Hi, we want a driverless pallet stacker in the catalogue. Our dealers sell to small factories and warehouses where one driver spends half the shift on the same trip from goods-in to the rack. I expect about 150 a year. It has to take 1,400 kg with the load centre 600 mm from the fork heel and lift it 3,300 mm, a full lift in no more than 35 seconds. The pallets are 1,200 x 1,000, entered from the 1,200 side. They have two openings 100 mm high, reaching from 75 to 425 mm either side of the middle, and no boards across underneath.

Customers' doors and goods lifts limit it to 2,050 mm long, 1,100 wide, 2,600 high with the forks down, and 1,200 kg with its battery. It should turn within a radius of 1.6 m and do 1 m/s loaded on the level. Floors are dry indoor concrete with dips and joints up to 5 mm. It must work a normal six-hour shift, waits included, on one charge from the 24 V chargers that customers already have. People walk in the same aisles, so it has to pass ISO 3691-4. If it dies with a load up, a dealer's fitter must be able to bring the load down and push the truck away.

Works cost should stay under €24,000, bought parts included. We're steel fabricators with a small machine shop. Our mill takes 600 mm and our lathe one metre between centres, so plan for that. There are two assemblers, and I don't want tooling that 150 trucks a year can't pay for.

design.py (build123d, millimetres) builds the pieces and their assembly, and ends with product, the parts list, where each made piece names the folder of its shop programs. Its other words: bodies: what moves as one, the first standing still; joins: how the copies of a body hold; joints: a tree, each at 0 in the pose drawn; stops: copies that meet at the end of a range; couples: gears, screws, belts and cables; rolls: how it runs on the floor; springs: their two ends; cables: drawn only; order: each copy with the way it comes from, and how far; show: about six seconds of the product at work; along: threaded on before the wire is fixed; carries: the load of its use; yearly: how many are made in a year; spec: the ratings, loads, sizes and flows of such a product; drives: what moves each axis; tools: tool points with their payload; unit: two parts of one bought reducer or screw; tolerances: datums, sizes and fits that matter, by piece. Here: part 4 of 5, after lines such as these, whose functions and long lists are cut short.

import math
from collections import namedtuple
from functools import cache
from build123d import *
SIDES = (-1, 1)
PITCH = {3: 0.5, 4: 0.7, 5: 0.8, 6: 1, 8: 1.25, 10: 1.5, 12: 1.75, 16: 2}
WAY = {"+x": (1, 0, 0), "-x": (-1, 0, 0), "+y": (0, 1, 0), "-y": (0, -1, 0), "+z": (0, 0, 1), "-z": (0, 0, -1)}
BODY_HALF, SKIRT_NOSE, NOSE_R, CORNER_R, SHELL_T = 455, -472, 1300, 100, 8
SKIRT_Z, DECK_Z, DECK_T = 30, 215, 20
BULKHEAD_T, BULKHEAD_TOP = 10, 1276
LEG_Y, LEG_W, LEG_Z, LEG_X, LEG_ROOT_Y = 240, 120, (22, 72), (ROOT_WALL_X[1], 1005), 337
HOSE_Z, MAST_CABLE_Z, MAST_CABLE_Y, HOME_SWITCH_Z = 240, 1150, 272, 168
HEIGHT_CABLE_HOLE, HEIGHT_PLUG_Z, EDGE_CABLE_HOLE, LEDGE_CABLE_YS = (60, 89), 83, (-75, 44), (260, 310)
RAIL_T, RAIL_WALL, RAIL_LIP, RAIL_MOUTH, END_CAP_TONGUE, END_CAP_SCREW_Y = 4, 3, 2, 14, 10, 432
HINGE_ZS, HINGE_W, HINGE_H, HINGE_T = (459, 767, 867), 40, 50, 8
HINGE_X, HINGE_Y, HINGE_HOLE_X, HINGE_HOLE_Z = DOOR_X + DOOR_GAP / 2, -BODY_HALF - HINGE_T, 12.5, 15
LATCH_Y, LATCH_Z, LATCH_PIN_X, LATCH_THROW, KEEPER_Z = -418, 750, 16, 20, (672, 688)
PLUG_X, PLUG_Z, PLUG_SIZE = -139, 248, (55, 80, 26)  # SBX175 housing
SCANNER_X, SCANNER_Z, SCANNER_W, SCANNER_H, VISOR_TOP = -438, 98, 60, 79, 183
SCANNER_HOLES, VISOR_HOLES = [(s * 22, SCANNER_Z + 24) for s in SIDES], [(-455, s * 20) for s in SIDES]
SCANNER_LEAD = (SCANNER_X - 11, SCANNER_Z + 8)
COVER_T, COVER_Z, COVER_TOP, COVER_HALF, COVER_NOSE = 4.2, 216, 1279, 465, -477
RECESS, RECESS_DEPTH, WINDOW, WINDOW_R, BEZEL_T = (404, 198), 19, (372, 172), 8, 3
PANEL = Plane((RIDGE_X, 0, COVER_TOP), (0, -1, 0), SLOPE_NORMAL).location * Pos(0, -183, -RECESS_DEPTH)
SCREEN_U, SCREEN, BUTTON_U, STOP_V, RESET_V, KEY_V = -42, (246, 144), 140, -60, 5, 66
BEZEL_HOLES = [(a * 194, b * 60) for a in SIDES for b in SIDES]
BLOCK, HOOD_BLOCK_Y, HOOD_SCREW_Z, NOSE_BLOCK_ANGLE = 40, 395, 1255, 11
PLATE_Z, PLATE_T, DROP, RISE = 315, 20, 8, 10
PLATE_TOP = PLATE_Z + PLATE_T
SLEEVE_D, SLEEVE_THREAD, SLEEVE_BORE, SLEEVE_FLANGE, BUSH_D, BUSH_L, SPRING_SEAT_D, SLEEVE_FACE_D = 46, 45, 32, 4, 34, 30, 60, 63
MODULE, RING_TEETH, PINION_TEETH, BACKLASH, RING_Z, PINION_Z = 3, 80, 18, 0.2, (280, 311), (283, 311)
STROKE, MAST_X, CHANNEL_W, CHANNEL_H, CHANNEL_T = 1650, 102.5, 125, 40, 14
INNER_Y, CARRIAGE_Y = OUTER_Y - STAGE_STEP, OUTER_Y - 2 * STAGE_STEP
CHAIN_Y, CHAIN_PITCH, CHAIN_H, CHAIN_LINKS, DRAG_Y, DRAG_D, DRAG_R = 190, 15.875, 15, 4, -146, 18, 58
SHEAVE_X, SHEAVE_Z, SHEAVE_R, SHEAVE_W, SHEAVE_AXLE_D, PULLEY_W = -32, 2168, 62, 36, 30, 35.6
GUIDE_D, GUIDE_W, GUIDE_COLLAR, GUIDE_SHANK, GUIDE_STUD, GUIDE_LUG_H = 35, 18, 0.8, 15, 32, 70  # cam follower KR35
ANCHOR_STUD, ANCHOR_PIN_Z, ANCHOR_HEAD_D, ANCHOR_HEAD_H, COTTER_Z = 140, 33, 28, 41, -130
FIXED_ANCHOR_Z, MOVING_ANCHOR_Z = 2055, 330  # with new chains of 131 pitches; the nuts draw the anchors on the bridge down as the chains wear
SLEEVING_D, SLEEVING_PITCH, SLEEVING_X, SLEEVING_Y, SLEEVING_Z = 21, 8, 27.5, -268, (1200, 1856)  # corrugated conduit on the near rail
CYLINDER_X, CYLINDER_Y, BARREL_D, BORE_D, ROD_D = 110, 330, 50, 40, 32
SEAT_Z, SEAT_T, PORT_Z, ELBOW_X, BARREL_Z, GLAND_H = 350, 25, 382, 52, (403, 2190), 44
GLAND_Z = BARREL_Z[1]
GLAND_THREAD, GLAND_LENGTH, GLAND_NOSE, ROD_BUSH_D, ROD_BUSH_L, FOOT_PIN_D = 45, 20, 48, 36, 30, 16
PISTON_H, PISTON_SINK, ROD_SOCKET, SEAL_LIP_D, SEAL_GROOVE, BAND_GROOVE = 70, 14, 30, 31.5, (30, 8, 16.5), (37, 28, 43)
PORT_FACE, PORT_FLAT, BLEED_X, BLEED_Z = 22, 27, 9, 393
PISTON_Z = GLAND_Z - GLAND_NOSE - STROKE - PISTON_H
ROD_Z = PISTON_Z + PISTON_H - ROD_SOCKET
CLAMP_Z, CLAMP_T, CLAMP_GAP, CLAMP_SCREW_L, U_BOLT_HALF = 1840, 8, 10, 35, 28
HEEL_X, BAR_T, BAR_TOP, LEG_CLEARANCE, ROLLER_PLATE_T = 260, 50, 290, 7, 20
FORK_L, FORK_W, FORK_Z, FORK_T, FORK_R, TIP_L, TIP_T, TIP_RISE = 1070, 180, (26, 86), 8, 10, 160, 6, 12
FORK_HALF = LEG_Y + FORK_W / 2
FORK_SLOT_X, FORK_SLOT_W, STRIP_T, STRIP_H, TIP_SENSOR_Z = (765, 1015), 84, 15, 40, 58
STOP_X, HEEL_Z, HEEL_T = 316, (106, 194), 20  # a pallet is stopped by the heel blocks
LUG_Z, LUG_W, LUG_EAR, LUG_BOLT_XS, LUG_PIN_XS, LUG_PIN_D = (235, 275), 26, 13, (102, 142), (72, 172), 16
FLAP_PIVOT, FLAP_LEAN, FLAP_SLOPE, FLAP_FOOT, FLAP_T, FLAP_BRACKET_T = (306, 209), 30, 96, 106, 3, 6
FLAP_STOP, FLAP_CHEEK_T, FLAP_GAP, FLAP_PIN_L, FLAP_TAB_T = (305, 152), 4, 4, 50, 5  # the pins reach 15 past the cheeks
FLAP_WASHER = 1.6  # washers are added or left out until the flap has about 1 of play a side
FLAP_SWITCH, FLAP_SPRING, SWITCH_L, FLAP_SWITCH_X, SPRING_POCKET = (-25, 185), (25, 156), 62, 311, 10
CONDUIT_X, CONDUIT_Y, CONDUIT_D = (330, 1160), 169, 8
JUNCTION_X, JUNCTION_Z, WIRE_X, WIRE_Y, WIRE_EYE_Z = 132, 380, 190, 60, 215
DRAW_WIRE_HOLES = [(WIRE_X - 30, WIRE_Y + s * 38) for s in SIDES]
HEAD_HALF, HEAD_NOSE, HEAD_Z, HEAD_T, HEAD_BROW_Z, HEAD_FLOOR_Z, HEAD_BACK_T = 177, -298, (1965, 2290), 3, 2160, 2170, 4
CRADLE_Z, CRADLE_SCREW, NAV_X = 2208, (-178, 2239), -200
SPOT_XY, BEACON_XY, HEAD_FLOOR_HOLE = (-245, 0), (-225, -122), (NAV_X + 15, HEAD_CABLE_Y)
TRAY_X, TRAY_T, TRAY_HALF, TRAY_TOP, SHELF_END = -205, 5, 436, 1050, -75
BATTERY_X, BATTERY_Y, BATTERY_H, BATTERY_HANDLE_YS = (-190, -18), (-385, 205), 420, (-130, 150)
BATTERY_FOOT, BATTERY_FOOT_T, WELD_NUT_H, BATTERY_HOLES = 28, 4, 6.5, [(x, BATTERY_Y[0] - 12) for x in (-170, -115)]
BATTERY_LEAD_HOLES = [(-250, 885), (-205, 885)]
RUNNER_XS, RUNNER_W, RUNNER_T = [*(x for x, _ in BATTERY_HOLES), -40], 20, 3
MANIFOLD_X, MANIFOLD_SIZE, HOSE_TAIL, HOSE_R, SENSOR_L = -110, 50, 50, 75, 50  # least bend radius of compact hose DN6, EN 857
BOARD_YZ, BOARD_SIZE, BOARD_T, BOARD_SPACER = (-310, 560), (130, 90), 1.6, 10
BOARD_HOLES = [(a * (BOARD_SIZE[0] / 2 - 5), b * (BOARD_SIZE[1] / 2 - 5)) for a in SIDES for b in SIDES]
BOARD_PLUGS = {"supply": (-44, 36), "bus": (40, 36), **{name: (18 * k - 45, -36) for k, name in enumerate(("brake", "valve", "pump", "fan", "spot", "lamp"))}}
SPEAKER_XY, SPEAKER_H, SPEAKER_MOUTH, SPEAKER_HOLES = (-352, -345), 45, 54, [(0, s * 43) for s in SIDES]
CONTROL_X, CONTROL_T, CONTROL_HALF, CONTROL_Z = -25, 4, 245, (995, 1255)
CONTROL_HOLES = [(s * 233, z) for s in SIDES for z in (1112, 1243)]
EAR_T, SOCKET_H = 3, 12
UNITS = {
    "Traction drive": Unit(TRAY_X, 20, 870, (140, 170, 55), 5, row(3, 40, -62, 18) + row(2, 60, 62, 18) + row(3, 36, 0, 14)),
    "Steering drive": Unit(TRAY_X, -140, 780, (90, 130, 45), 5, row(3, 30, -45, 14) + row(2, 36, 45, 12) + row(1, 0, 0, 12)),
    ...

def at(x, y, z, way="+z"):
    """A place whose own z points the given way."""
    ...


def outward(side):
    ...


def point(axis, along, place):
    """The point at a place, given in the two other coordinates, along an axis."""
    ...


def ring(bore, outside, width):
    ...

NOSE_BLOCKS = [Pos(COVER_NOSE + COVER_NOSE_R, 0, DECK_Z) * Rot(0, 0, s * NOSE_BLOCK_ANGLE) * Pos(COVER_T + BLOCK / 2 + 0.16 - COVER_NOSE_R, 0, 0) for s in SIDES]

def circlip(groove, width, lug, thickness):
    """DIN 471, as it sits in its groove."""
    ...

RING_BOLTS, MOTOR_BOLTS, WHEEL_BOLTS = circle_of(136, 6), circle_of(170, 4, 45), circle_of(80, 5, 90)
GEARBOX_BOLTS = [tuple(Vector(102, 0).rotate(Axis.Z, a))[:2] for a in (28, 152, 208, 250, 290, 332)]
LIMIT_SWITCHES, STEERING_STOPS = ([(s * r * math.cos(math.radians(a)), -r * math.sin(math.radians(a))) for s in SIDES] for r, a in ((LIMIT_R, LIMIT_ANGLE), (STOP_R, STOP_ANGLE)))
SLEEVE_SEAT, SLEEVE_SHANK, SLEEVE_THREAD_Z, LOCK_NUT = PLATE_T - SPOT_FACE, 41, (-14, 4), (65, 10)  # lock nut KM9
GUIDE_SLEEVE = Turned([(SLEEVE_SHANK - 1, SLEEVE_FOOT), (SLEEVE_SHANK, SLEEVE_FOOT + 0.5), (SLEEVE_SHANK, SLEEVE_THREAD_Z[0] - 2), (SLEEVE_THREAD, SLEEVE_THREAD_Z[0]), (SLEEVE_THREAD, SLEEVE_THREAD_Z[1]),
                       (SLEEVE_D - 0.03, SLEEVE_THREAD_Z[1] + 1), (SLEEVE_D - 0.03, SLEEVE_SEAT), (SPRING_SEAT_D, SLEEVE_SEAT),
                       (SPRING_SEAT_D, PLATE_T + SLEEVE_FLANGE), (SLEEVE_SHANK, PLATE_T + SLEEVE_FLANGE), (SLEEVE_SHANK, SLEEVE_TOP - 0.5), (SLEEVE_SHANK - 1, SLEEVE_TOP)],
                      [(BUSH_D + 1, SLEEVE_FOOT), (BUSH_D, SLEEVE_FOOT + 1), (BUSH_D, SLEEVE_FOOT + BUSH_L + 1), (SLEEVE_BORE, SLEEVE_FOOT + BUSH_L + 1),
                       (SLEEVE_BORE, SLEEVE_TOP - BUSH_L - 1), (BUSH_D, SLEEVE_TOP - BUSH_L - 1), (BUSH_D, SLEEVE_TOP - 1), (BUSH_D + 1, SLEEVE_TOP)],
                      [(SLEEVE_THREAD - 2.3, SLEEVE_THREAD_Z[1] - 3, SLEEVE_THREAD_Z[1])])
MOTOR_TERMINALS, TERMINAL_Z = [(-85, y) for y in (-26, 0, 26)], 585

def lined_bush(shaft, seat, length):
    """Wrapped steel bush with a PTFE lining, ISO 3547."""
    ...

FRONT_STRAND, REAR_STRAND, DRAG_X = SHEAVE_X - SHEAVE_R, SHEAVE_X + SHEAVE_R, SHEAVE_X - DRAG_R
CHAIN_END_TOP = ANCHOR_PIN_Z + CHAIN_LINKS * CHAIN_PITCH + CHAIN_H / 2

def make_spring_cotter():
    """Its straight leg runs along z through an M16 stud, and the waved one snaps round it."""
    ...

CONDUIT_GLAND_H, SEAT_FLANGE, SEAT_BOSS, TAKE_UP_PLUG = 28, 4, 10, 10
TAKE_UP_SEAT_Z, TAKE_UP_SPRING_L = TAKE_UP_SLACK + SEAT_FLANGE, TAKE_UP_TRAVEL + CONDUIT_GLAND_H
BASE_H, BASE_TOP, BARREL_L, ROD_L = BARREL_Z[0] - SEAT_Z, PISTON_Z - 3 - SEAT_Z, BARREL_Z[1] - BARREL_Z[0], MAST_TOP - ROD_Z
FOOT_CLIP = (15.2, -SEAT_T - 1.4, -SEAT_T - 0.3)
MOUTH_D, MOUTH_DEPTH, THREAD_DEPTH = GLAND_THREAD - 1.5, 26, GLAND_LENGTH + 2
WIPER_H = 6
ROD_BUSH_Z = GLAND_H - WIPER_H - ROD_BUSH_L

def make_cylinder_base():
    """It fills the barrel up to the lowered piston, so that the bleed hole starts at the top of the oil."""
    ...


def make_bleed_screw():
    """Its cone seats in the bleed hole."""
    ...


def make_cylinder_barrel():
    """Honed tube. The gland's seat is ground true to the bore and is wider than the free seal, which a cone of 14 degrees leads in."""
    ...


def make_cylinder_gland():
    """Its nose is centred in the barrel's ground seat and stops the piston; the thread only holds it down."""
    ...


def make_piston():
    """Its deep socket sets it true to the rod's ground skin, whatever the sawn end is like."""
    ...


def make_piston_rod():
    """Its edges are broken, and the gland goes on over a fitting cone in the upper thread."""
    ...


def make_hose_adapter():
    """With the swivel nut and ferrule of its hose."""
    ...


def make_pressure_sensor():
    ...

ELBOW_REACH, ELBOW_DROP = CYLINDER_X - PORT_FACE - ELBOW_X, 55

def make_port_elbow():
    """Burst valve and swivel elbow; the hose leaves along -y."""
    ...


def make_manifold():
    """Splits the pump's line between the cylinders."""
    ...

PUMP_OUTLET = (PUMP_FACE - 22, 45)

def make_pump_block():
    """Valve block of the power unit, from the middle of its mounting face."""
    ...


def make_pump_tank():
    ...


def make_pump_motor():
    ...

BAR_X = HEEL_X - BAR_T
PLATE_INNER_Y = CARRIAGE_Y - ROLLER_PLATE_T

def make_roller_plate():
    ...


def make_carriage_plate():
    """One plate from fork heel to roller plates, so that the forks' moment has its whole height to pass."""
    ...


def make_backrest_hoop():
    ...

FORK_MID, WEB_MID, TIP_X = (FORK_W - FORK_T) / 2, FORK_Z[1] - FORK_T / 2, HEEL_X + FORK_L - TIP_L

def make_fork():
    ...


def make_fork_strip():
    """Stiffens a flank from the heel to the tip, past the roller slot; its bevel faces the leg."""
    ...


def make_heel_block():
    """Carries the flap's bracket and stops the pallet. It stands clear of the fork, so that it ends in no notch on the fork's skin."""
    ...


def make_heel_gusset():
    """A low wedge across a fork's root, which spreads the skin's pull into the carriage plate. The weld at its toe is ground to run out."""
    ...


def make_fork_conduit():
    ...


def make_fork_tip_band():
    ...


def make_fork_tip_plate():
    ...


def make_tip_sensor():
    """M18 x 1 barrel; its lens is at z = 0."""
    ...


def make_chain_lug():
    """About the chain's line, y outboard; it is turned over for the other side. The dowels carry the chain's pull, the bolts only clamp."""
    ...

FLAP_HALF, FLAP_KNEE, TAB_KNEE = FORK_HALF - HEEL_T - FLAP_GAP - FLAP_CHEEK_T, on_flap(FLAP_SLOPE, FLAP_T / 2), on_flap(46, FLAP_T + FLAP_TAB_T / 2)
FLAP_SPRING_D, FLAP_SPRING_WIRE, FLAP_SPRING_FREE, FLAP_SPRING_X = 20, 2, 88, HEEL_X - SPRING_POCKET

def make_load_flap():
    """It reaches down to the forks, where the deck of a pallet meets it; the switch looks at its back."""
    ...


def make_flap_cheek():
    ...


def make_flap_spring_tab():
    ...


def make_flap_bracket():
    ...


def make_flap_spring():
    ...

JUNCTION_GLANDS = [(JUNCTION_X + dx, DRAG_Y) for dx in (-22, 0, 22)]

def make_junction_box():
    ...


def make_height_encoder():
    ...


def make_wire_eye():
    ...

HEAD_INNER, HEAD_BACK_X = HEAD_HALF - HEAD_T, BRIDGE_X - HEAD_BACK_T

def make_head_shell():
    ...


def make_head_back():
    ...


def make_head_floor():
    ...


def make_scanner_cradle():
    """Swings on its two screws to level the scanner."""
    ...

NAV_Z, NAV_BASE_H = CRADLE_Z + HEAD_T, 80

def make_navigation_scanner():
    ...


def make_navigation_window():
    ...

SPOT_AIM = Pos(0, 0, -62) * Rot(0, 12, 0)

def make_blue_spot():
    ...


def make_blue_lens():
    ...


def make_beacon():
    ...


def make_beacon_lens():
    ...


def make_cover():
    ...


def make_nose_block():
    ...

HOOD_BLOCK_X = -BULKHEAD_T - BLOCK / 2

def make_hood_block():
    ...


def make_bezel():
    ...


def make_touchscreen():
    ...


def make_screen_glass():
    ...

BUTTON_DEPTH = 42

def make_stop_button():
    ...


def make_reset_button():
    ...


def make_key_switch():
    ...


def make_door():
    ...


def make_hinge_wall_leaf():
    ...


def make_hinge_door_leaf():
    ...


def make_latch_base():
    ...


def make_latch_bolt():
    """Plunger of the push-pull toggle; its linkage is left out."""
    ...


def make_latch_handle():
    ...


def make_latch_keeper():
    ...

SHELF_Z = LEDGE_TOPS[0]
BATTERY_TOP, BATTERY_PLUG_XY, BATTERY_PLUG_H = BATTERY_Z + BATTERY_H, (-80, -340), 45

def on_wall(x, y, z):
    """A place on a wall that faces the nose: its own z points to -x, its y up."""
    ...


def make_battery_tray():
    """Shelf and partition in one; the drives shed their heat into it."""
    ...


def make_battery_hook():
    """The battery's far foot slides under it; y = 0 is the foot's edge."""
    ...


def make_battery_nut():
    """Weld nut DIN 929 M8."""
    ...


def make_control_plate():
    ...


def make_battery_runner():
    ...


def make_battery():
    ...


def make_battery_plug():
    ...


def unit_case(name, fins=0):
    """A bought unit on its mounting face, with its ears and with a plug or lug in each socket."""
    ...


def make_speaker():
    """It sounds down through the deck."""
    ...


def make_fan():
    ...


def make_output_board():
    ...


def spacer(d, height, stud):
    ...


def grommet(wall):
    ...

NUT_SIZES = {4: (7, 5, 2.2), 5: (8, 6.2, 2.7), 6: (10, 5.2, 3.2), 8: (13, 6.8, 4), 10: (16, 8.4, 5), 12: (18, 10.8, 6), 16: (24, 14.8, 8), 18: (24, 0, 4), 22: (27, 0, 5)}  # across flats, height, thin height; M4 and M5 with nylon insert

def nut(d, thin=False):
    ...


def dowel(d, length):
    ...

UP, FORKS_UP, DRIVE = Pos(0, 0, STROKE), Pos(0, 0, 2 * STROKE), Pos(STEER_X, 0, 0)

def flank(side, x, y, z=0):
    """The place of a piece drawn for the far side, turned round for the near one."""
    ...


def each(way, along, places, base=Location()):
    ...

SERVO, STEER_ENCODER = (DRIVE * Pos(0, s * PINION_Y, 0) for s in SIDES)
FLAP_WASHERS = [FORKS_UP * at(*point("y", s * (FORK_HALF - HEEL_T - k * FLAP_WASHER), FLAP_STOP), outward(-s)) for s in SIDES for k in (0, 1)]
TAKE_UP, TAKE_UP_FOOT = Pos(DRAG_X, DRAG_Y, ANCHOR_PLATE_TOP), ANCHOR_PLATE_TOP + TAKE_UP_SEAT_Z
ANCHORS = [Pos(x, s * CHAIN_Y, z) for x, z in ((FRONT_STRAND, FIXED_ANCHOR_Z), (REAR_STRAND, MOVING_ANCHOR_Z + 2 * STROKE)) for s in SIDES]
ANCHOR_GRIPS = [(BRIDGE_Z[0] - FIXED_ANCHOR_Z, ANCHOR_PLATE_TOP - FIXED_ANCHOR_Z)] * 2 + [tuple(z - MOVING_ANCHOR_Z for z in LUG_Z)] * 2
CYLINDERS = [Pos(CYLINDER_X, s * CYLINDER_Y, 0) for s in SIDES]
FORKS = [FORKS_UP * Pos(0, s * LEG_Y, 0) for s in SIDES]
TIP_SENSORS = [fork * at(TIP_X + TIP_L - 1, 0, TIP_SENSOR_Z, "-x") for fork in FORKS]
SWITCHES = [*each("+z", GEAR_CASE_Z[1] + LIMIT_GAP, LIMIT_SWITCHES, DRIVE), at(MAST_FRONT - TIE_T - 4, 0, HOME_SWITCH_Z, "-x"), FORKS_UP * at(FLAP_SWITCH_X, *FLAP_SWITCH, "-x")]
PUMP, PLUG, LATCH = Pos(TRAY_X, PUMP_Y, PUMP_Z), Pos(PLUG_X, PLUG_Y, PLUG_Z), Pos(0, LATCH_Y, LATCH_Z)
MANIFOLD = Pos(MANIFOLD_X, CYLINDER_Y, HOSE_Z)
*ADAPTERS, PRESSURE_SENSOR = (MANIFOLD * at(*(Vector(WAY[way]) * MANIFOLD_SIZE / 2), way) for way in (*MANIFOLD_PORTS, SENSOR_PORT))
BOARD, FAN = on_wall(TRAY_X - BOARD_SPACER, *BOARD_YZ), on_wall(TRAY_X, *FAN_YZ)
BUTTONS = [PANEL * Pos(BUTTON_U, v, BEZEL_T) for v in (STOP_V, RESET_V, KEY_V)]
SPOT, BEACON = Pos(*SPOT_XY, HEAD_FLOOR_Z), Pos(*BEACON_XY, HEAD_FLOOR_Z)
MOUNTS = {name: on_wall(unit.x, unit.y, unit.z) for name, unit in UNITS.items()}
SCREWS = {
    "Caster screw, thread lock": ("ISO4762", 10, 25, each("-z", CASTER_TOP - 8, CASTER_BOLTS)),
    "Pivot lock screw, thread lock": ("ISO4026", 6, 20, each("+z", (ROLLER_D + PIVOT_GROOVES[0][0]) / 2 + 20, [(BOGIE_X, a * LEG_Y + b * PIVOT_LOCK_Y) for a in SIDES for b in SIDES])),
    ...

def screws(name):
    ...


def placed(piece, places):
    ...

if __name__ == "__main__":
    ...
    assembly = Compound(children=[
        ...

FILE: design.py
        *placed(nut(16, True), [place * Pos(0, 0, grip[1]) for place, grip in zip(ANCHORS, ANCHOR_GRIPS)]),  # Anchor lock nut
        *placed(nut(16, True), [place * at(0, 0, grip[0] - NUT_SIZES[16][1], "-z") for place, grip in zip(ANCHORS, ANCHOR_GRIPS)]),  # Anchor jam nut
        *placed(make_spring_cotter(), [place * at(0, 0, COTTER_Z, "+y") for place in ANCHORS]),  # Spring cotter

        *placed(make_cylinder_base(), [place * Pos(0, 0, SEAT_Z) for place in CYLINDERS]),  # Cylinder base
        *placed(make_cylinder_barrel(), [place * Pos(0, 0, BARREL_Z[0]) for place in CYLINDERS]),  # Cylinder barrel
        *placed(circlip(FOOT_CLIP[0], 2.2, 3.7, 1), [place * Pos(0, 0, SEAT_Z + FOOT_CLIP[1] + 0.05) for place in CYLINDERS]),  # Cylinder circlip
        *placed(make_bleed_screw(), [place * at(BARREL_D / 2, 0, BLEED_Z, "+x") for place in CYLINDERS]),  # Bleed screw
        *placed(make_cylinder_gland(), [place * Pos(0, 0, GLAND_Z) for place in CYLINDERS]),  # Cylinder gland
        *placed(lined_bush(ROD_D, ROD_BUSH_D, ROD_BUSH_L), [place * Pos(0, 0, GLAND_Z + ROD_BUSH_Z) for place in CYLINDERS]),  # Rod bush
        *placed(ring(ROD_D - 0.8, 40.2, WIPER_H), [place * Pos(0, 0, GLAND_Z + GLAND_H - WIPER_H) for place in CYLINDERS]),  # Rod wiper
        *placed(make_piston_rod(), [UP * place * Pos(0, 0, ROD_Z) for place in CYLINDERS]),  # Piston rod
        *placed(make_piston(), [UP * place * Pos(0, 0, PISTON_Z) for place in CYLINDERS]),  # Piston
        *placed(ring(SEAL_GROOVE[0], BORE_D + 1.4, 8), [UP * place * Pos(0, 0, PISTON_Z + SEAL_GROOVE[1] + 0.2) for place in CYLINDERS]),  # Piston seal
        *placed(ring(BAND_GROOVE[0], BORE_D - 0.08, 14.8), [UP * place * Pos(0, 0, PISTON_Z + BAND_GROOVE[1] + 0.1) for place in CYLINDERS]),  # Piston guide band
        *placed(ring(12.7, 19, 1.5), [UP * place * at(0, 0, PISTON_Z + PISTON_SINK, "-z") for place in CYLINDERS]),  # Piston sealing washer
        *placed(make_port_elbow(), [place * on_wall(-PORT_FACE, 0, PORT_Z) for place in CYLINDERS]),  # Port elbow
        MANIFOLD * make_manifold(),  # Manifold-1
        *placed(make_hose_adapter(), ADAPTERS),  # Hose adapter
        PRESSURE_SENSOR * make_pressure_sensor(),  # Pressure sensor-1
        PUMP * make_pump_block(),  # Pump valve block-1
        PUMP * make_pump_tank(),  # Pump tank-1
        PUMP * make_pump_motor(),  # Pump motor-1

        *placed(make_roller_plate(), [FORKS_UP * Pos(0, s * (CARRIAGE_Y - ROLLER_PLATE_T / 2), 0) for s in SIDES]),  # Roller plate
        FORKS_UP * make_carriage_plate(),  # Carriage plate-1
        FORKS_UP * make_backrest_hoop(),  # Backrest hoop-1
        *placed(make_fork(), FORKS),  # Fork
        *placed(make_fork_strip(), [fork * flank(-s, (HEEL_X + TIP_X) / 2, FORK_T + STRIP_T / 2 - FORK_W / 2, FORK_Z[0]) for fork in FORKS for s in SIDES]),  # Fork strip
        *placed(make_heel_block(), [FORKS_UP * Pos(0, s * (FORK_HALF - HEEL_T / 2), 0) for s in SIDES]),  # Heel block
        *placed(make_heel_gusset(), [fork * Pos(HEEL_X, 0, FORK_Z[1]) for fork in FORKS]),  # Heel gusset
        *placed(make_fork_tip_band(), [fork * Pos(TIP_X, 0, 0) for fork in FORKS]),  # Fork tip band
        *placed(make_fork_tip_plate(), [fork * Pos(TIP_X, 0, 0) for fork in FORKS]),  # Fork tip plate
        *placed(make_tip_sensor(), TIP_SENSORS),  # Fork tip sensor
        *placed(nut(18, True), [place * Pos(0, 0, TIP_T - 1) for place in TIP_SENSORS]),  # Tip sensor nut
        *placed(make_fork_conduit(), [FORKS_UP * at(CONDUIT_X[0], s * CONDUIT_Y, FORK_Z[1] - FORK_T - CONDUIT_D / 2, "+x") for s in SIDES]),  # Fork conduit
        *placed(make_chain_lug(), [FORKS_UP * at(REAR_STRAND, s * CHAIN_Y, sum(LUG_Z) / 2, "+z" if s > 0 else "-z") for s in SIDES]),  # Chain lug
        *placed(dowel(LUG_PIN_D, 45), [FORKS_UP * at(x, s * (PLATE_INNER_Y - LUG_W), sum(LUG_Z) / 2, outward(s)) for s in SIDES for x in LUG_PIN_XS]),  # Lug dowel
        FORKS_UP * make_load_flap(),  # Load flap-1
        *placed(make_flap_cheek(), [FORKS_UP * Pos(0, s * (FLAP_HALF + FLAP_CHEEK_T / 2), 0) for s in SIDES]),  # Flap cheek
        FORKS_UP * make_flap_spring_tab(),  # Flap spring tab-1
        *placed(make_flap_bracket(), [FORKS_UP * Pos(0, s * (FORK_HALF + FLAP_BRACKET_T / 2), 0) for s in SIDES]),  # Flap bracket
        *placed(dowel(8, FLAP_PIN_L), [place for s in SIDES for place in each(outward(-s), s * (FORK_HALF + FLAP_BRACKET_T + 1), [FLAP_PIVOT, FLAP_STOP], FORKS_UP)]),  # Flap pin
        *placed(ring(8.4, 16, FLAP_WASHER), FLAP_WASHERS),  # Flap washer
        FORKS_UP * at(FLAP_SPRING_X, *FLAP_SPRING, "+x") * make_flap_spring(),  # Flap spring-1
        FORKS_UP * make_junction_box(),  # Junction box-1
        FORKS_UP * at(BAR_X, WIRE_Y, WIRE_EYE_Z, "-x") * make_wire_eye(),  # Wire post-1
        make_height_encoder(),  # Height encoder-1

        make_head_shell(),  # Head shell-1
        make_head_back(),  # Head back-1
        make_head_floor(),  # Head floor-1
        Pos(*HEAD_FLOOR_HOLE, HEAD_FLOOR_Z) * grommet(HEAD_T),  # Head grommet-1
        make_scanner_cradle(),  # Scanner cradle-1
        *placed(nut(5), [at(*point("y", s * (HEAD_INNER - HEAD_T), CRADLE_SCREW), outward(-s)) for s in SIDES]),  # Cradle nut
        make_navigation_scanner(),  # Navigation scanner-1
        Pos(NAV_X, 0, NAV_Z + NAV_BASE_H) * make_navigation_window(),  # Navigation scanner window-1
        SPOT * make_blue_spot(),  # Blue spot lamp-1
        SPOT * SPOT_AIM * make_blue_lens(),  # Blue spot lens-1
        BEACON * make_beacon(),  # Red lamp-1

        BEACON * make_beacon_lens(),  # Red lamp lens-1
        *placed(nut(8), [place * Pos(0, 0, HEAD_T) for place in (SPOT, BEACON)]),  # Lamp nut, thread lock

        make_battery_tray(),  # Battery tray-1
        *placed(grommet(TRAY_T), each("+x", TRAY_X, BATTERY_LEAD_HOLES)),  # Tray grommet
        *placed(make_battery_hook(), [Pos(x, BATTERY_Y[1] + BATTERY_FOOT, SHELF_Z) for x, _ in BATTERY_HOLES]),  # Battery hook
        *placed(make_battery_nut(), each("-z", SHELF_Z - TRAY_T, BATTERY_HOLES)),  # Battery nut
        *placed(make_battery_runner(), [Pos(x, 0, 0) for x in RUNNER_XS]),  # Battery runner
        make_battery(),  # Battery-1
        make_battery_plug(),  # Battery plug-1
        MOUNTS["Traction drive"] * unit_case("Traction drive", 9),  # Traction drive-1
        MOUNTS["Steering drive"] * unit_case("Steering drive", 5),  # Steering drive-1
        MOUNTS["Line contactor"] * unit_case("Line contactor"),  # Line contactor-1
        MOUNTS["Fuse block"] * unit_case("Fuse block"),  # Fuse block-1
        MOUNTS["Negative bar"] * unit_case("Negative bar"),  # Negative bar-1
        MOUNTS["Converter"] * unit_case("Converter", 7),  # Converter-1
        FAN * make_fan(),  # Fan-1
        BOARD * make_output_board(),  # Output board-1
        *placed(spacer(3, BOARD_SPACER, TRAY_T), each("+z", -BOARD_SPACER, BOARD_HOLES, BOARD)),  # Board spacer
        make_control_plate(),  # Control plate-1
        *placed(spacer(6, -BULKHEAD_T - CONTROL_X, 8), each("-x", -BULKHEAD_T, CONTROL_HOLES)),  # Plate spacer
        MOUNTS["Navigation computer"] * unit_case("Navigation computer", 13),  # Navigation computer-1
        MOUNTS["Vehicle controller"] * unit_case("Vehicle controller"),  # Vehicle controller-1
        MOUNTS["Safety controller"] * unit_case("Safety controller"),  # Safety controller-1
        MOUNTS["Network switch"] * unit_case("Network switch"),  # Network switch-1
        MOUNTS["Radio"] * unit_case("Radio"),  # Radio-1
        Pos(*SPEAKER_XY, DECK_Z) * make_speaker(),  # Speaker-1

        make_cover(),  # Cover-1
        *placed(make_nose_block(), NOSE_BLOCKS),  # Nose block
        *placed(make_hood_block(), [Pos(HOOD_BLOCK_X, s * HOOD_BLOCK_Y, HOOD_SCREW_Z) for s in SIDES]),  # Hood block
        PANEL * make_bezel(),  # Bezel-1
        *placed(ring(4.3, 9, 0.8), each("-z", -COVER_T, BEZEL_HOLES, PANEL)),  # Bezel washer
        *placed(nut(4), each("-z", -COVER_T - 0.8, BEZEL_HOLES, PANEL)),  # Bezel nut
        PANEL * make_touchscreen(),  # Touchscreen-1
        PANEL * make_screen_glass(),  # Screen glass-1
        BUTTONS[0] * make_stop_button(),  # Stop button-1
        BUTTONS[1] * make_reset_button(),  # Reset button-1
        BUTTONS[2] * make_key_switch(),  # Key switch-1
        *placed(nut(22, True), [place * at(0, 0, -BEZEL_T, "-z") for place in BUTTONS]),  # Button nut
        make_door(),  # Door-1
        *placed(make_hinge_wall_leaf(), [Pos(HINGE_X, HINGE_Y, z) for z in HINGE_ZS]),  # Hinge wall leaf
        *placed(make_hinge_door_leaf(), [Pos(HINGE_X, HINGE_Y, z) for z in HINGE_ZS]),  # Hinge door leaf
        LATCH * make_latch_base(),  # Latch base-1
        LATCH * make_latch_bolt(),  # Latch bolt-1
        LATCH * make_latch_handle(),  # Latch handle-1
        Pos(0, LATCH_Y, 0) * make_latch_keeper(),  # Latch keeper-1

        *screws("Caster screw, thread lock"),  # Caster screw, thread lock
        *screws("Pivot lock screw, thread lock"),  # Pivot lock screw, thread lock
        *screws("Bogie stop screw, thread lock"),  # Bogie stop screw, thread lock
        *screws("Post screw, thread lock"),  # Post screw, thread lock
        *screws("Spring cap screw, thread lock"),  # Spring cap screw, thread lock
        *screws("Ring screw, thread lock"),  # Ring screw, thread lock
        *screws("Gearbox screw, thread lock"),  # Gearbox screw, thread lock
        *screws("Motor screw"),  # Motor screw
        *screws("Servo screw"),  # Servo screw
        *screws("Pinion screw, thread lock"),  # Pinion screw, thread lock
        *screws("Wheel screw, thread lock"),  # Wheel screw, thread lock
        *screws("Floor scanner screw, thread lock"),  # Floor scanner screw, thread lock
        *screws("Visor screw"),  # Visor screw
        *screws("Bumper screw"),  # Bumper screw
        *screws("End cap screw, thread lock"),  # End cap screw, thread lock
        *screws("Plug screw"),  # Plug screw
        *screws("Manifold screw"),  # Manifold screw
        *screws("Speaker screw, thread lock"),  # Speaker screw, thread lock
        *screws("Height encoder screw, thread lock"),  # Height encoder screw, thread lock
        *screws("Foot bolt"),  # Foot bolt
        *screws("Pad bolt, thread lock"),  # Pad bolt, thread lock
        *screws("Clamp screw"),  # Clamp screw
        *screws("Take-up screw, thread lock"),  # Take-up screw, thread lock
        *screws("Piston screw, thread lock"),  # Piston screw, thread lock
        *screws("Rod screw, thread lock"),  # Rod screw, thread lock
        *screws("Lug bolt, thread lock"),  # Lug bolt, thread lock
        *screws("Junction screw, thread lock"),  # Junction screw, thread lock
        *screws("Flap bracket screw, thread lock"),  # Flap bracket screw, thread lock
        *screws("Spring seat screw, thread lock"),  # Spring seat screw, thread lock
        *screws("Head screw, thread lock"),  # Head screw, thread lock
        *screws("Cradle screw"),  # Cradle screw
        *screws("Navigation scanner screw, thread lock"),  # Navigation scanner screw, thread lock
        *screws("Shelf screw, thread lock"),  # Shelf screw, thread lock
        *screws("Partition screw, thread lock"),  # Partition screw, thread lock
        *screws("Pump screw, thread lock"),  # Pump screw, thread lock
        *screws("Pump motor screw"),  # Pump motor screw
        *screws("Tank screw"),  # Tank screw
        *screws("Battery plug screw"),  # Battery plug screw
        *screws("Battery screw, thread lock"),  # Battery screw, thread lock
        *screws("Battery stop screw"),  # Battery stop screw
        *screws("Switchgear screw, thread lock"),  # Switchgear screw, thread lock
        *screws("Converter screw, thread lock"),  # Converter screw, thread lock
        *screws("Controller screw, thread lock"),  # Controller screw, thread lock
        *screws("Control plate screw, thread lock"),  # Control plate screw, thread lock
        *screws("Fan screw"),  # Fan screw
        *screws("Board screw"),  # Board screw
        *screws("Screen screw"),  # Screen screw
        *screws("Bezel screw"),  # Bezel screw
        *screws("Nose screw, thread lock"),  # Nose screw, thread lock
        *screws("Hood screw"),  # Hood screw
        *screws("Wall hinge screw, thread lock"),  # Wall hinge screw, thread lock
        *screws("Door hinge screw, thread lock"),  # Door hinge screw, thread lock
        *screws("Latch screw, thread lock"),  # Latch screw, thread lock
    ])


# ---- Chains, hoses and cables

End = namedtuple("End", "body at way")
BEND_RADII = 4  # diameters


def plug(place, x, y, z, way, body="frame"):
    spot = Plane(place * at(x, y, z, way))
    return End(body, spot.origin, spot.z_dir)


def socket(name, k):
    u, v, _ = UNITS[name].sockets[k]
    return plug(MOUNTS[name], u, v, UNITS[name].size[2] + SOCKET_H, "+z")


def header(name):
    return plug(BOARD, *BOARD_PLUGS[name], BOARD_T + 9, "+z")


def corners(start, end, route):
    """A route is its legs: "x-300" runs along x to -300, "y" to the end's y, "y+z940" on the slant, "40" straight out of the plug."""
    points = [start.at]
    for leg in route.split():
        if leg.isdigit():
            points.append(points[-1] + start.way * int(leg))
        else:
            goals = {move[0]: move[1:] for move in leg.split("+")}
            points.append(Vector(*(float(goals[axis] or last) if axis in goals else here for axis, here, last in zip("xyz", points[-1], end.at))))
    return [*points, end.at]


def lead(d, finish, start, end, route, beyond=(), radius=0):
    """A cable from plug to plug with its corners rounded; those on the carriage are given lowered."""
    points, lift = corners(start, end, route), Vector(0, 0, 2 * STROKE * (start.body == "carriage"))
    through = [(start.body, start.at, start.way)]
    for k, (before, corner, after) in enumerate(zip(points, points[1:], points[2:]), 3):
        inward, onward = (corner - before).normalized(), (after - corner).normalized()
        reach, body = (radius or BEND_RADII * d) * math.tan(math.radians(inward.get_angle(onward) / 2)), end.body if k == len(points) else start.body
        through += [(body, corner - inward * reach, inward), (body, corner + onward * reach, onward)]
    through.append((end.body, end.at, -end.way))
    return {"d": d, "finish": finish, "through": [[body, tuple(spot + lift), tuple(way)] for body, spot, way in through] + list(beyond)}


def over_sheave(d, finish, y, radius, foot, *tail):
    """From the bridge over a wheel on the inner mast, and down to the carriage: the forks rise twice as far as the rods. The foot is a body and a height."""
    arc = [Vector(-radius, 0, 0).rotate(Axis.Y, angle) for angle in range(0, 181, 45)]
    return {"d": d, "finish": finish, "through": [
        [foot[0], (SHEAVE_X - radius, y, foot[1]), WAY["+z"]],
        *(["inner mast", tuple(Vector(SHEAVE_X, y, SHEAVE_Z + STROKE) + arm), tuple(arm.rotate(Axis.Y, 90) / radius)] for arm in arc),
        *([body, (x, y, z + 2 * STROKE), WAY[way]] for body, x, z, way in tail)]}


HERE, SPRUNG = Location(), "drive plate"
BATTERY_POLES = [plug(Pos(*BATTERY_PLUG_XY, BATTERY_TOP), s * 13, PLUG_SIZE[1] / 2, 30, "+y") for s in SIDES]
CHARGING_POLES = [plug(PLUG, s * 13, PLUG_SIZE[1] / 2, PLUG_SIZE[2] / 2, "+y") for s in SIDES]
BATTERY_BUS, CHARGING_PILOT = plug(Pos(*BATTERY_PLUG_XY, BATTERY_TOP), 0, PLUG_SIZE[1] / 2, 12, "+y"), plug(PLUG, 0, PLUG_SIZE[1] / 2, PLUG_SIZE[2] / 2, "+y")
PHASES = [plug(DRIVE, x, y, TERMINAL_Z, "+z", SPRUNG) for x, y in MOTOR_TERMINALS]
BRAKE_PLUG, SPEED_PLUGS = plug(DRIVE, 0, -72, 620, "-y", SPRUNG), [plug(DRIVE, -40, s * 8, 657, "-x", SPRUNG) for s in SIDES]
SERVO_PLUGS, ANGLE_PLUG = [plug(SERVO, -42, 0, z, "-x", SPRUNG) for z in (530, 570)], plug(STEER_ENCODER, 0, 0, 415, "+z", SPRUNG)
SWITCH_LEADS = [plug(place, 0, 0, SWITCH_L, "+z", body) for place, body in zip((*SWITCHES[:3], FORKS_UP.inverse() * SWITCHES[3]), (SPRUNG, SPRUNG, "frame", "carriage"))]
PUMP_PLUS, PUMP_COIL, PUMP_MINUS = plug(PUMP, -80, -95, 117, "+z"), plug(PUMP, -54, -100, 113, "+z"), plug(PUMP, -142, 0, 150, "-x")
VALVE_COIL, PUMP_PORT = plug(PUMP, -116, -90, 0, "-x"), plug(PUMP, *PUMP_OUTLET, -HOSE_TAIL, "-z")
HOSE_TAILS, PRESSURE_PLUG = [plug(place, 0, 0, HOSE_TAIL, "+z") for place in ADAPTERS], plug(PRESSURE_SENSOR, 0, 0, SENSOR_L, "+z")
ELBOWS = [plug(HERE, ELBOW_X, s * CYLINDER_Y, PORT_Z - ELBOW_DROP, "-z") for s in SIDES]
STOP_LEAD, RESET_LEAD, KEY_LEAD = (plug(place, 0, 0, -BUTTON_DEPTH, "-z") for place in BUTTONS)
SCREEN_PLUG, SPEAKER_LEAD, FAN_LEAD = plug(PANEL, SCREEN_U, 20, -42, "-z"), plug(HERE, *SPEAKER_XY, DECK_Z + SPEAKER_H, "+z"), plug(FAN, 40, -28, 12, "+x")
FLOOR_PLUG, EDGE_LEAD = plug(HERE, *point("y", SCANNER_W / 2 + 2, SCANNER_LEAD), "+y"), plug(HERE, *point("y", -BODY_HALF - RAIL_T, EDGE_CABLE_HOLE), "+y")
HEIGHT_PLUG, NAV_PLUG = plug(HERE, DRAW_WIRE_HOLES[0][0] - 52, WIRE_Y, HEIGHT_PLUG_Z, "-x"), plug(HERE, NAV_X + 15, 62, NAV_Z + 45, "+y")
SPOT_LEAD, LAMP_LEAD = plug(SPOT, 44, 0, -50, "+x"), plug(BEACON, 36, 0, -16, "+x")
CONDUIT_FOOT, CONDUIT_HEAD = (plug(HERE, SLEEVING_X, SLEEVING_Y, z, way) for z, way in zip(SLEEVING_Z, ("-z", "+z")))
DRAG_FOOT = plug(TAKE_UP, 0, 0, TAKE_UP_SEAT_Z - SEAT_FLANGE - SEAT_BOSS, "-z", "take-up")
TIP_PLUGS = [plug(HERE, TIP_X + TIP_L - 59, s * LEG_Y, TIP_SENSOR_Z, "-x", "carriage") for s in SIDES]
JUNCTION_PLUGS = [plug(HERE, x, y, JUNCTION_Z - 56, "-z", "carriage") for x, y in JUNCTION_GLANDS]
SLACK_LOOP = lead(SLEEVING_D - 1, "black plastic", CONDUIT_HEAD, DRAG_FOOT, "z1932 x+y+z1900", radius=3 * (SLEEVING_D - 1))
DRAG_CHAIN = over_sheave(DRAG_D, "black plastic", DRAG_Y, DRAG_R, ("take-up", TAKE_UP_FOOT + CONDUIT_GLAND_H),
                         ("carriage", SHEAVE_X + DRAG_R, JUNCTION_Z + 62, "-z"), ("carriage", JUNCTION_X - 44, JUNCTION_Z, "+x"))
RED, JET, GREY, ORANGE, WHITE, VIOLET, GREEN, YELLOW, BLUE, BROWN = (f"{colour} rubber" for colour in ("red", "black", "grey", "orange", "white", "#6a3d9a", "green", "yellow", "blue", "brown"))

# Supply rails
#   Battery, 24 V, 200 Ah: 175 A fuse, then the line contactor; 25 mm2 cores. It feeds the traction drive (80 A, 250 A peak),
#     the pump motor through its start solenoid (130 A at the rated load, 160 A on the relief) and, by a 40 A fuse, the steering drive (20 A, 50 A peak). The charging plug joins between fuse and contactor.
#   Control, 24 V, 8 A: 15 A fuse, then the converter, which the key switch starts. It feeds computer, vehicle controller, safety controller and
#     network switch; the switch feeds radio and navigation scanner, and the computer the touchscreen, over their data cables.
#     The CANopen leads carry it to the drives, which precharge from it before the contactor closes.
#   Safe, 24 V, 3 A: from the safety controller's relays to the contactor coil, and through the output board to lowering valve and start solenoid.
#   Brake, 24 V, 1.2 A: relay contacts of its own in series with the coil, which has a 33 V suppressor and no freewheel diode, so that it drops at once.
# Drivers and inputs
#   Traction motor and its encoder: traction drive. Steering servo and its encoder: steering drive. Both take CANopen and a safe-torque-off pair.
#   Brake 1.2 A, lowering valve 1 A, start solenoid 1.5 A, fan, blue spot and red lamp: one output each of the output board.
#     Brake, valve and solenoid have three different kinds of plug and colours of lead, and none of them fits the fourth kind, which fan and lamps share.
#   Speaker, and the battery's protection board by CANopen: vehicle controller.
#   Stop and reset buttons, safety edge, floor scanner and steering limit switches: safety controller. A trip opens the contactor,
#     takes both drives' torque off, stops the pump, shuts the valve and drops the brake.
#   The traction encoder's second output, steering angle and fork height encoders, mast home switch, pressure sensor, the charging plug's pilot contacts,
#     and by the drag chain the fork tip sensors and the flap switch: safety controller too, which passes them on. It bars travel while a charger
#     is plugged in, stops the lift at an overload, and shuts the valve when the chains go slack.
# Speeds above which the safety controller trips
#   0.3 m/s with the mast raised or the forks leading; 0.1 m/s with the forks above 1,500, where the brake alone could lift the casters.
#   Steering switches the floor scanner's fields. Beyond 10 degrees the body sweeps floor that the scanner hasn't seen, and the nose may move
#     sideways at 0.15 m/s at most (0.13 m/s at the wheel at 90 degrees): it then stops in 19 mm, within the travel of the safety edge.
#   Stop button and scanner first ramp the drive down, at 0.3 m/s2 with the forks above 1,500, and drop the brake at standstill (stop category 1);
#     the safety edge, a fault and a ramp that isn't kept drop it at once.
# An edge that stops the truck with the forks low: the vehicle controller backs off 300 and takes a run at 0.3 m/s.
# A dead truck: with the cover off, the knob on the lowering valve lets the forks down, the brake's lever frees the wheel,
#   and a socket on the steering servo's hexagon turns it straight.
# Leads that run together are tied into looms, and tied down beside each plug; the ties are left out
CABLES = [
    *(over_sheave(CHAIN_H, "blackened steel", s * CHAIN_Y, SHEAVE_R, (f"chain end {k}", FIXED_ANCHOR_Z + CHAIN_END_TOP), (f"chain end {k + 2}", REAR_STRAND, MOVING_ANCHOR_Z + CHAIN_END_TOP, "-z"))
      for k, s in enumerate(SIDES, 1)),
    SLACK_LOOP, DRAG_CHAIN,
    {"d": 1, "finish": "stainless steel", "through": [["frame", (WIRE_X, WIRE_Y, LEG_Z[1] + 88), WAY["+z"]], ["carriage", (WIRE_X, WIRE_Y, WIRE_EYE_Z - 5 + 2 * STROKE), WAY["+z"]]]},
    # Hoses, compact DN6
    lead(12, JET, PUMP_PORT, HOSE_TAILS[0], "z", radius=HOSE_R),
    lead(12, JET, HOSE_TAILS[1], ELBOWS[1], "x", radius=HOSE_R),
    lead(12, JET, HOSE_TAILS[2], ELBOWS[0], "y x", radius=HOSE_R),
    # Power
    lead(9, RED, BATTERY_POLES[1], socket("Fuse block", 0), "y-265 y-250+z885 x-290 y+z"),
    lead(9, JET, BATTERY_POLES[0], socket("Negative bar", 3), "y-220 y-205+z885 x-285 y z"),
    lead(9, RED, CHARGING_POLES[0], socket("Fuse block", 2), "y-330 z335 x-295 y+z"),
    lead(9, JET, CHARGING_POLES[1], socket("Negative bar", 2), "y-315 x-280 y+z"),
    lead(9, RED, socket("Fuse block", 1), socket("Line contactor", 1), "x-320 y+z"),
    lead(9, RED, socket("Line contactor", 0), socket("Traction drive", 4), "x-320 y z"),
    lead(9, JET, socket("Negative bar", 0), socket("Traction drive", 3), "x-310 y z"),
    lead(9, RED, socket("Line contactor", 2), PUMP_PLUS, "x-360 y x"),
    lead(9, JET, socket("Negative bar", 1), PUMP_MINUS, "x-380 z y"),
    lead(9, ORANGE, socket("Traction drive", 0), PHASES[2], "x y+z590"),
    lead(9, ORANGE, socket("Traction drive", 1), PHASES[1], "x y+z590"),
    lead(9, ORANGE, socket("Traction drive", 2), PHASES[0], "x y+z590"),
    lead(5, RED, socket("Line contactor", 4), socket("Fuse block", 5), "x-320 y-215 x-275+z y"),
    lead(5, RED, socket("Fuse block", 4), socket("Steering drive", 0), "x-275 z875 y x-290+z"),
    lead(5, JET, socket("Negative bar", 4), socket("Steering drive", 2), "x-285 y z"),
    lead(8, ORANGE, socket("Steering drive", 1), SERVO_PLUGS[0], "x-365 y+z"),
    # Control supply
    lead(4, RED, socket("Fuse block", 3), socket("Converter", 0), "x-275 y z"),
    lead(4, JET, socket("Negative bar", 5), socket("Converter", 1), "x-265 y-375 x-305 z y"),
    lead(5, GREY, socket("Converter", 3), socket("Navigation computer", 2), "x-295 z x-170 y"),
    lead(5, GREY, socket("Converter", 4), socket("Network switch", 4), "x-305 z1055 x-180 y+z"),
    lead(5, GREY, socket("Converter", 5), socket("Vehicle controller", 5), "x-295 x-290+z1110 x-110 y z"),
    lead(5, GREY, socket("Converter", 6), socket("Safety controller", 11), "x-285 y+z810 z"),
    # Ethernet
    lead(5, GREEN, socket("Navigation computer", 1), socket("Network switch", 2), "x-120 z y"),
    lead(5, GREEN, socket("Vehicle controller", 6), socket("Network switch", 3), "x-110 y+z1190 z"),
    lead(5, GREEN, socket("Radio", 0), socket("Network switch", 0), "x-105 y60 y+z"),
    lead(7, JET, socket("Network switch", 1), NAV_PLUG, "x-130 y272 z1150 x31 z1935 x-86+y100 z2135 x z"),
    # CANopen, encoders and signals
    lead(5, VIOLET, socket("Vehicle controller", 0), socket("Traction drive", 6), "x-160 z1085 x-295 y z"),
    lead(5, VIOLET, socket("Vehicle controller", 3), socket("Steering drive", 3), "x-180 y+z1055 x-290 z"),
    lead(5, VIOLET, socket("Vehicle controller", 4), header("bus"), "x-165 z1070 x-320 z y"),
    lead(5, VIOLET, socket("Vehicle controller", 7), socket("Safety controller", 10), "x-125 y+z1195 z"),
    lead(5, VIOLET, BATTERY_BUS, socket("Vehicle controller", 1), "y-275 x-150 z y"),
    lead(5, VIOLET, socket("Safety controller", 12), ANGLE_PLUG, "x-150 z1095 x-295 y z480 x+z455"),
    lead(5, VIOLET, socket("Safety controller", 13), HEIGHT_PLUG, "x-130 y256 x-40 z250 x-60+y z"),
    lead(4, GREY, socket("Safety controller", 14), SWITCH_LEADS[2], "x-140 y264 x-40 z245 x-60+y-60 z y"),
    lead(10, JET, socket("Safety controller", 18), CONDUIT_FOOT, "x-145 y+z1150 x", SLACK_LOOP["through"] + DRAG_CHAIN["through"]),
    lead(4, GREY, socket("Vehicle controller", 2), SPEAKER_LEAD, "x-180 y-400+z1130 x-350 z315 x+y"),
    lead(6, GREEN, socket("Traction drive", 5), SPEED_PLUGS[1], "x-300 y x-355 z"),
    lead(6, GREEN, socket("Safety controller", 16), SPEED_PLUGS[0], "x-175 z1100 y-110 x-250 x-372+z990 y z"),
    lead(4, GREY, socket("Safety controller", 15), PRESSURE_PLUG, "x-160 y314 x-40 z290 y428 x z"),
    lead(4, GREY, CHARGING_PILOT, socket("Safety controller", 17), "y-345 z320 x-335 z1084 x-190 y z"),
    lead(6, GREEN, socket("Steering drive", 5), SERVO_PLUGS[1], "x-355 y-90 z y"),
    # Stop circuit
    lead(4, YELLOW, socket("Safety controller", 6), EDGE_LEAD, "x-120 y310 x-40 z230 x+y-400 z"),
    lead(4, YELLOW, socket("Safety controller", 7), FLOOR_PLUG, "x-395 y280 z280 y170 z x+y100"),
    lead(4, YELLOW, socket("Safety controller", 0), SWITCH_LEADS[0], "x-120 z1065 x+y"),
    lead(4, YELLOW, socket("Safety controller", 1), SWITCH_LEADS[1], "x-195 y-60 z1065 x-280 z765 x-220 z355 x+y"),
    lead(4, YELLOW, socket("Safety controller", 2), socket("Traction drive", 7), "x-135 y-310 z1065 x-310 z y"),
    lead(4, YELLOW, socket("Safety controller", 3), socket("Steering drive", 4), "x-125 y-195 z1110 x-295 z y"),
    lead(4, YELLOW, socket("Safety controller", 4), socket("Line contactor", 3), "x-125 z1065 x-320 y z"),
    lead(6, YELLOW, socket("Safety controller", 5), header("supply"), "x-140 y-250+z1090 x-260 y-195 z y"),
    # Panel: each lead hangs in a loop behind the nose, so that the cover can be stood in front of the truck and stay plugged in
    lead(5, YELLOW, STOP_LEAD, socket("Safety controller", 8), "25 x-420+z980 z720 y-90 z1020 x-295+y z"),
    lead(4, YELLOW, RESET_LEAD, socket("Safety controller", 9), "20 y-180 x-410+z990 z720 y-225 z1020 x-300+y z"),
    lead(4, GREY, KEY_LEAD, socket("Converter", 2), "20 y-310 x-390+z1000 z620 y x-320 z"),
    lead(6, JET, SCREEN_PLUG, socket("Navigation computer", 0), "30 x-300+z1040 x-430+z1000 z720 y100 z1010 x-290+y z1075 x-190 z"),
    # Outputs
    lead(4, BLUE, header("brake"), BRAKE_PLUG, "x z"),
    lead(4, BROWN, header("valve"), VALVE_COIL, "x-340 z y"),
    lead(4, RED, header("pump"), PUMP_COIL, "x-350 y-265 z935 x-298 y x"),
    lead(4, GREY, header("fan"), FAN_LEAD, "x-245 z560 y-90 x+z"),
    lead(4, WHITE, header("spot"), SPOT_LEAD, "x-250 y-380 z1190 x-65 y-278 z1153 x24 y-282+z1195 z1948 x-86+y-96 z y"),
    lead(4, WHITE, header("lamp"), LAMP_LEAD, "x-250 x-380+z1065 y-278 x-45 z1147 x31 y-282+z1195 z1952 x-86+y-104 z2135 x-140 x-170+y+z"),
    # On the carriage
    lead(4, JET, TIP_PLUGS[0], JUNCTION_PLUGS[2], "x1245 x1185+y-169+z74 x320 x280+y-170+z72 x190 z170 x+y+z220"),
    lead(4, JET, TIP_PLUGS[1], JUNCTION_PLUGS[0], "x1245 x1185+y169+z74 x320 x280+y170+z72 x190 z170 x170+y120+z230 x+y-120+z285 y"),
    lead(4, JET, SWITCH_LEADS[3], JUNCTION_PLUGS[1], "x140 z305 x+y"),
]

# ---- The product's words

def every(name, count, first=1):
    return [f"{name}-{k}" for k in range(first, first + count)]


def ones(*names):
    return [f"{name}-1" for name in names]


def screwed(*names):
    return [copy for name in names for copy in every(name, len(SCREWS[name][3]))]


def made(name, material, finish, **words):
    return name, {"folder": name.lower().replace(" ", "_").replace("-", "_"), "material": material, "finish": finish, **words}


def bought(name, what, finish=None, grams=None, material=None, **words):
    return name, {"bought": what, **{key: value for key, value in (("finish", finish), ("grams", grams), ("material", material)) if value}, **words}


def threads(d, axis, span, places=((0, 0),), male=False, pitch=None):
    return [{"male": male, "d": d, "pitch": pitch or PITCH[d], "from": point(axis, span[0], place), "to": point(axis, span[1], place)} for place in places]


def put(copies, way=None, travel=0, **words):
    return {"put": [copies] if isinstance(copies, str) else copies, **({"from": WAY.get(way, way), "travel": travel} if way else {}), **words}


def facing(place, sign=1):
    return tuple(round(sign * v, 4) + 0.0 for v in Plane(place).z_dir)


def driven(name, only=None):
    """The steps that drive a set of screws, one for each way that they point."""
    _, _, length, places = SCREWS[name]
    ways = {}
    for k, place in enumerate(places, 1):
        if not only or k in only:
            ways.setdefault(facing(place), []).append(f"{name}-{k}")
    return [put(copies, way, length + 2) for way, copies in ways.items()]


def group(name, *steps):
    return {"group": name, "steps": list(steps)}


def pairs(a, b, how):
    """Joins a copy to each of several, or two lists copy by copy."""
    return [[p, q, how] for p, q in zip([a] * len(b) if isinstance(a, str) else a, b)]


def hinge(name, on, place, moves=None, **words):
    return {"name": name, "type": "hinge", "on": on, "moves": moves or name, "at": tuple(place.position), "axis": facing(place), **words}


S235, S355, C45, ALLOY = "mild steel S235", "structural steel S355", "steel C45", "alloy steel 42CrMo4"
BLACK, ZINC, OILED, DARK = "#1d1e20 paint", "zinc steel", "blackened steel", "black plastic"
GEARBOX = "helical-bevel wheel gearbox 28:1, iron case, oil bath"
MOTOR = "AC traction motor 24 V 1.5 kW 3000 rpm with spring-applied brake 10 N m, latching hand release and redundant incremental encoder"
SERVO_UNIT = "servo motor 24 V 400 W 3000 rpm with encoder, planetary gearbox 50:1 and a hexagon 10 on its rear shaft end"
ENCODER = "multi-turn absolute encoder, 4096 turns without a battery, CANopen Safety, with measuring pinion module 3, 18 teeth"
SLEWING = "sealed four-point slewing ring bearing, 80 teeth module 3"
POWER_UNIT = "hydraulic power unit: pump motor 24 V 3 kW, gear pump 3.2 ml/rev, 6 l tank, check and relief (175 bar) valves, proportional lowering valve with manual override"
CASTER, LOAD_ROLLER, DRIVE_WHEEL = "swivel caster 150 x 50, polyurethane, 700 kg", "load roller 85 x 70, polyurethane on steel, 600 kg", "drive wheel 230 x 75, polyurethane on iron"
MAST_ROLLER = "combined mast bearing 96.6 x 30, sealed, with weld-in stub and a side roller that is set by shims"
BEARING, FOLLOWER = "ball bearing 6206-2RS", "cam follower KR35, sealed, with hexagon socket"
HINGE, LATCH_UNIT, SCREEN_UNIT = "butt hinge 50 x 40, tapped from behind", "push-pull toggle latch, stroke 20", "touchscreen 10 inch 24 V 12 W"
FLOOR_SCANNER, NAV_SCANNER = "safety laser scanner 60 x 60 x 79, switched protective fields, two safe outputs, 24 V 4 W", "navigation laser scanner 360 degrees, powered over Ethernet, 10 W"
SPOT_UNIT, BEACON_UNIT = "blue LED spot lamp 24 V 10 W with bracket", "red LED warning lamp 24 V 3 W"
BATTERY = "LiFePO4 battery 24 V 200 Ah with CANopen protection board, thermistor and 175 A plug"

PIECES = dict([
    *(made(name, S355, BLACK) for name in (
        "Deck", "Near leg", "Far leg", "Roller box", "Cross member", "Leg gusset", "Root wall", "Jack pad", "Ledge", "Cleat", "Wall cleat", "Door post", "Chassis shell", "Plug bracket", "Steering stop", "Rocker",
        "Outer rail", "Bridge", "Anchor plate", "Trunnion", "Foot block", "Mast pad", "Cylinder seat", "Seat gusset", "Inner rail", "Top plate", "Bottom tie", "Sheave cheek",
        "Chain keeper", "Cylinder base", "Roller plate", "Fork", "Fork strip", "Heel block", "Heel gusset", "Chain lug")),
    *(made(name, S235, BLACK) for name in (
        "Scanner visor", "Visor seat", "Clamp bracket", "Take-up tube", "Backrest hoop", "Fork conduit", "Fork tip band", "Fork tip plate", "Load flap", "Flap cheek", "Flap spring tab", "Flap bracket",
        "Head shell", "Head back", "Head floor", "Scanner cradle", "Door", "Latch keeper", "Battery tray", "Battery hook")),
    made("Bulkhead", S355, BLACK, threads=threads(12, "x", (-BULKHEAD_T, 0), [(0, HOME_SWITCH_Z)], pitch=1)),
    made("Drive plate", S355, BLACK, threads=threads(12, "z", (PLATE_Z, PLATE_TOP), LIMIT_SWITCHES, pitch=1)),
    made("Carriage plate", S355, BLACK, threads=threads(12, "x", (HEEL_X, HEEL_X - 16), [FLAP_SWITCH], pitch=1)),
    made("Guide lug", S355, BLACK, threads=threads(16, "z", (GUIDE_SHANK, GUIDE_STUD), pitch=1.5)),
    made("Cylinder barrel", S355, BLACK, threads=threads(GLAND_THREAD, "z", (BARREL_L, BARREL_L - THREAD_DEPTH), pitch=1.5)),
    made("Guide sleeve", S355, OILED, threads=threads(SLEEVE_THREAD, "z", (SLEEVE_THREAD_Z[0], GUIDE_SLEEVE.grooves[0][1]), male=True, pitch=1.5)),
    made("Cylinder gland", "ductile iron", OILED, threads=threads(GLAND_THREAD, "z", (-3, -GLAND_LENGTH), male=True, pitch=1.5)),
    *(made(name, C45, OILED) for name in ("Roller axle", "Bogie pivot", "Spring cap", "Chain sheave", "Sheave spacer", "Piston")),
    *(made(name, ALLOY, OILED) for name in ("Steering pinion", "Long sheave axle", "Short sheave axle", "Chain anchor")),
    made("Piston rod", "hardened shaft steel", "chrome"),
    made("Guide post", C45, "chrome"),
    *(made(name, "spring steel", OILED) for name in ("Drive spring", "Flap spring", "Take-up spring")),
    *(made(name, "acetal (POM)", DARK) for name in ("Cable pulley", "Take-up cap")),

    made("Take-up seat", "acetal (POM)", DARK, threads=threads(16, "z", (0, -SEAT_FLANGE - SEAT_BOSS), pitch=1.5)),
    made("Manifold", "free-cutting steel 11SMnPb30", ZINC),
    made("Bumper rail", "aluminium 6063-T6", "aluminium"),
    made("Bezel", "aluminium 5052-H32", "black paint"),
    made("Control plate", S235, ZINC),
    made("Cover", "ABS", "#f4f4f2 plastic"),
    *(made(name, "ABS", "white plastic") for name in ("Nose block", "Hood block")),
    made("Output board", "FR4", "green plastic"),

    bought("Floor scanner", FLOOR_SCANNER, "#2a9fd8 paint", 110, threads=threads(4, "x", (SCANNER_X, SCANNER_X - 8), SCANNER_HOLES)),
    bought("Floor scanner window", FLOOR_SCANNER, DARK, 40),
    bought("Safety edge", "pressure-sensitive safety edge 26 x 34 with a snap-in foot for a C-rail, cut to length", "black rubber", 1300, "rubber EPDM"),
    bought("Edge end cap", "end cap for a safety edge 26 x 34 and its C-rail", DARK, 25, "PA6"),
    bought("Sling hole plug", "rubber blanking plug 26 x 10", "black rubber", 9, "rubber EPDM"),
    bought("Charging plug", "touch-safe battery connector SBX175 with pilot contacts, 175 A", "light grey plastic", 150),
    bought("Bulkhead grommet", "rubber grommet 20 x 26 x 10", "black rubber", 5, "rubber EPDM"),
    bought("Plate grommet", "rubber grommet 20 x 26 x 20", "black rubber", 8, "rubber EPDM"),
    bought("Head grommet", "rubber grommet 20 x 26 x 3", "black rubber", 3, "rubber EPDM"),
    bought("Tray grommet", "rubber grommet 20 x 26 x 5", "black rubber", 4, "rubber EPDM"),
    bought("Load roller hub", LOAD_ROLLER, "steel", 850), bought("Load roller tyre", LOAD_ROLLER, "#2b2b2b plastic", 220, "TPU"),
    bought("Roller bearing inner ring", "BEARING 6204"), bought("Roller bearing outer ring", "BEARING 6204"),
    bought("Roller shim", "supporting washer DIN 988 20 x 28 x 2", "steel", 5),
    *(bought(name, f"PTFE-lined plain bush ISO 3547 {size}", "steel", grams) for name, size, grams in (("Rocker bush", "20 x 23 x 10", 8), ("Guide bush", "30 x 34 x 30", 45), ("Rod bush", "32 x 36 x 30", 48))),
    bought("Caster plate", CASTER, ZINC, 1000), bought("Caster fork", CASTER, ZINC, 1500), bought("Caster wheel", CASTER, "#2b2b2b plastic", 2600),
    bought("Post washer", "ISO7089 M16"),
    bought("Sleeve nut, thread lock", "lock nut DIN 981 KM9, M45 x 1.5", "steel", 120, threads=threads(SLEEVE_THREAD, "z", (0, LOCK_NUT[1]), pitch=1.5)),
    bought("Slewing inner ring", SLEWING, "steel", 3200), bought("Slewing gear ring", SLEWING, "steel", 5400, threads=threads(8, "z", (RING_Z[0], RING_Z[0] + 20), GEARBOX_BOLTS)),
    bought("Gearbox housing", GEARBOX, "dark grey paint", 11500), bought("Gearbox input", GEARBOX, "steel", 300), bought("Gearbox layshaft", GEARBOX, "steel", 2100),
    bought("Gearbox output", GEARBOX, "steel", 2800, threads=threads(10, "z", (25, 40), WHEEL_BOLTS)),
    bought("Wheel taper bearing", GEARBOX, "steel", 270), bought("Wheel shaft seal", GEARBOX, "black rubber", 15),
    bought("Drive wheel hub", DRIVE_WHEEL, "dark grey paint", 4800), bought("Drive tyre", DRIVE_WHEEL, "#2b2b2b plastic", 1400, "TPU"),
    bought("Traction motor", MOTOR, "aluminium", 12500), bought("Traction rotor", MOTOR, "steel", 6000), bought("Traction brake", MOTOR, OILED, 3000), bought("Traction encoder", MOTOR, DARK, 250),
    bought("Steering servo", SERVO_UNIT, "dark grey paint", 4200), bought("Steering servo shaft", SERVO_UNIT, "steel", 500, threads=threads(6, "z", (PINION_Z[0] + 1, PINION_Z[0] + 18))),
    bought("Pinion washer", "shaft end washer 6.6 x 28 x 3", ZINC, 14),
    bought("Steering encoder", ENCODER, "aluminium", 600), bought("Encoder pinion", ENCODER, "white plastic", 90),
    bought("Proximity switch", "inductive proximity limit switch M12 x 1, range 8, 24 V", "nickel", 35, threads=threads(12, "z", (2, SWITCH_L - 3), male=True, pitch=1)),
    bought("Switch nut", "ISO4035 M12x1"),
    bought("U-bolt", "U-bolt M6 for a 50 tube, long legs", ZINC, 60, threads=threads(6, "x", (-25, -95), [(s * U_BOLT_HALF, 0) for s in SIDES], male=True)),
    bought("U-bolt nut, thread lock", "ISO4032 M6", ZINC), bought("Clamp lock nut", "ISO4032 M10", OILED),
    bought("Cable clip", "adhesive cable tie mount with tie", "white plastic", 3, "PA6"),
    bought("Rail conduit", "corrugated cable conduit 21 x 16, cut to length", DARK, 45, "PA6"),
    bought("Conduit gland", "drag chain end fitting with cable gland M16", DARK, 25, threads=threads(16, "z", (0, -12), male=True, pitch=1.5)),
    bought("Stub axle", MAST_ROLLER, "steel", 450, S355),
    *(bought(name, MAST_ROLLER, "steel", grams) for name, grams in (("Mast roller", 560), ("Mast roller inner ring", 220), ("Side roller holder", 130), ("Side roller", 50), ("Stub shim", 24))),
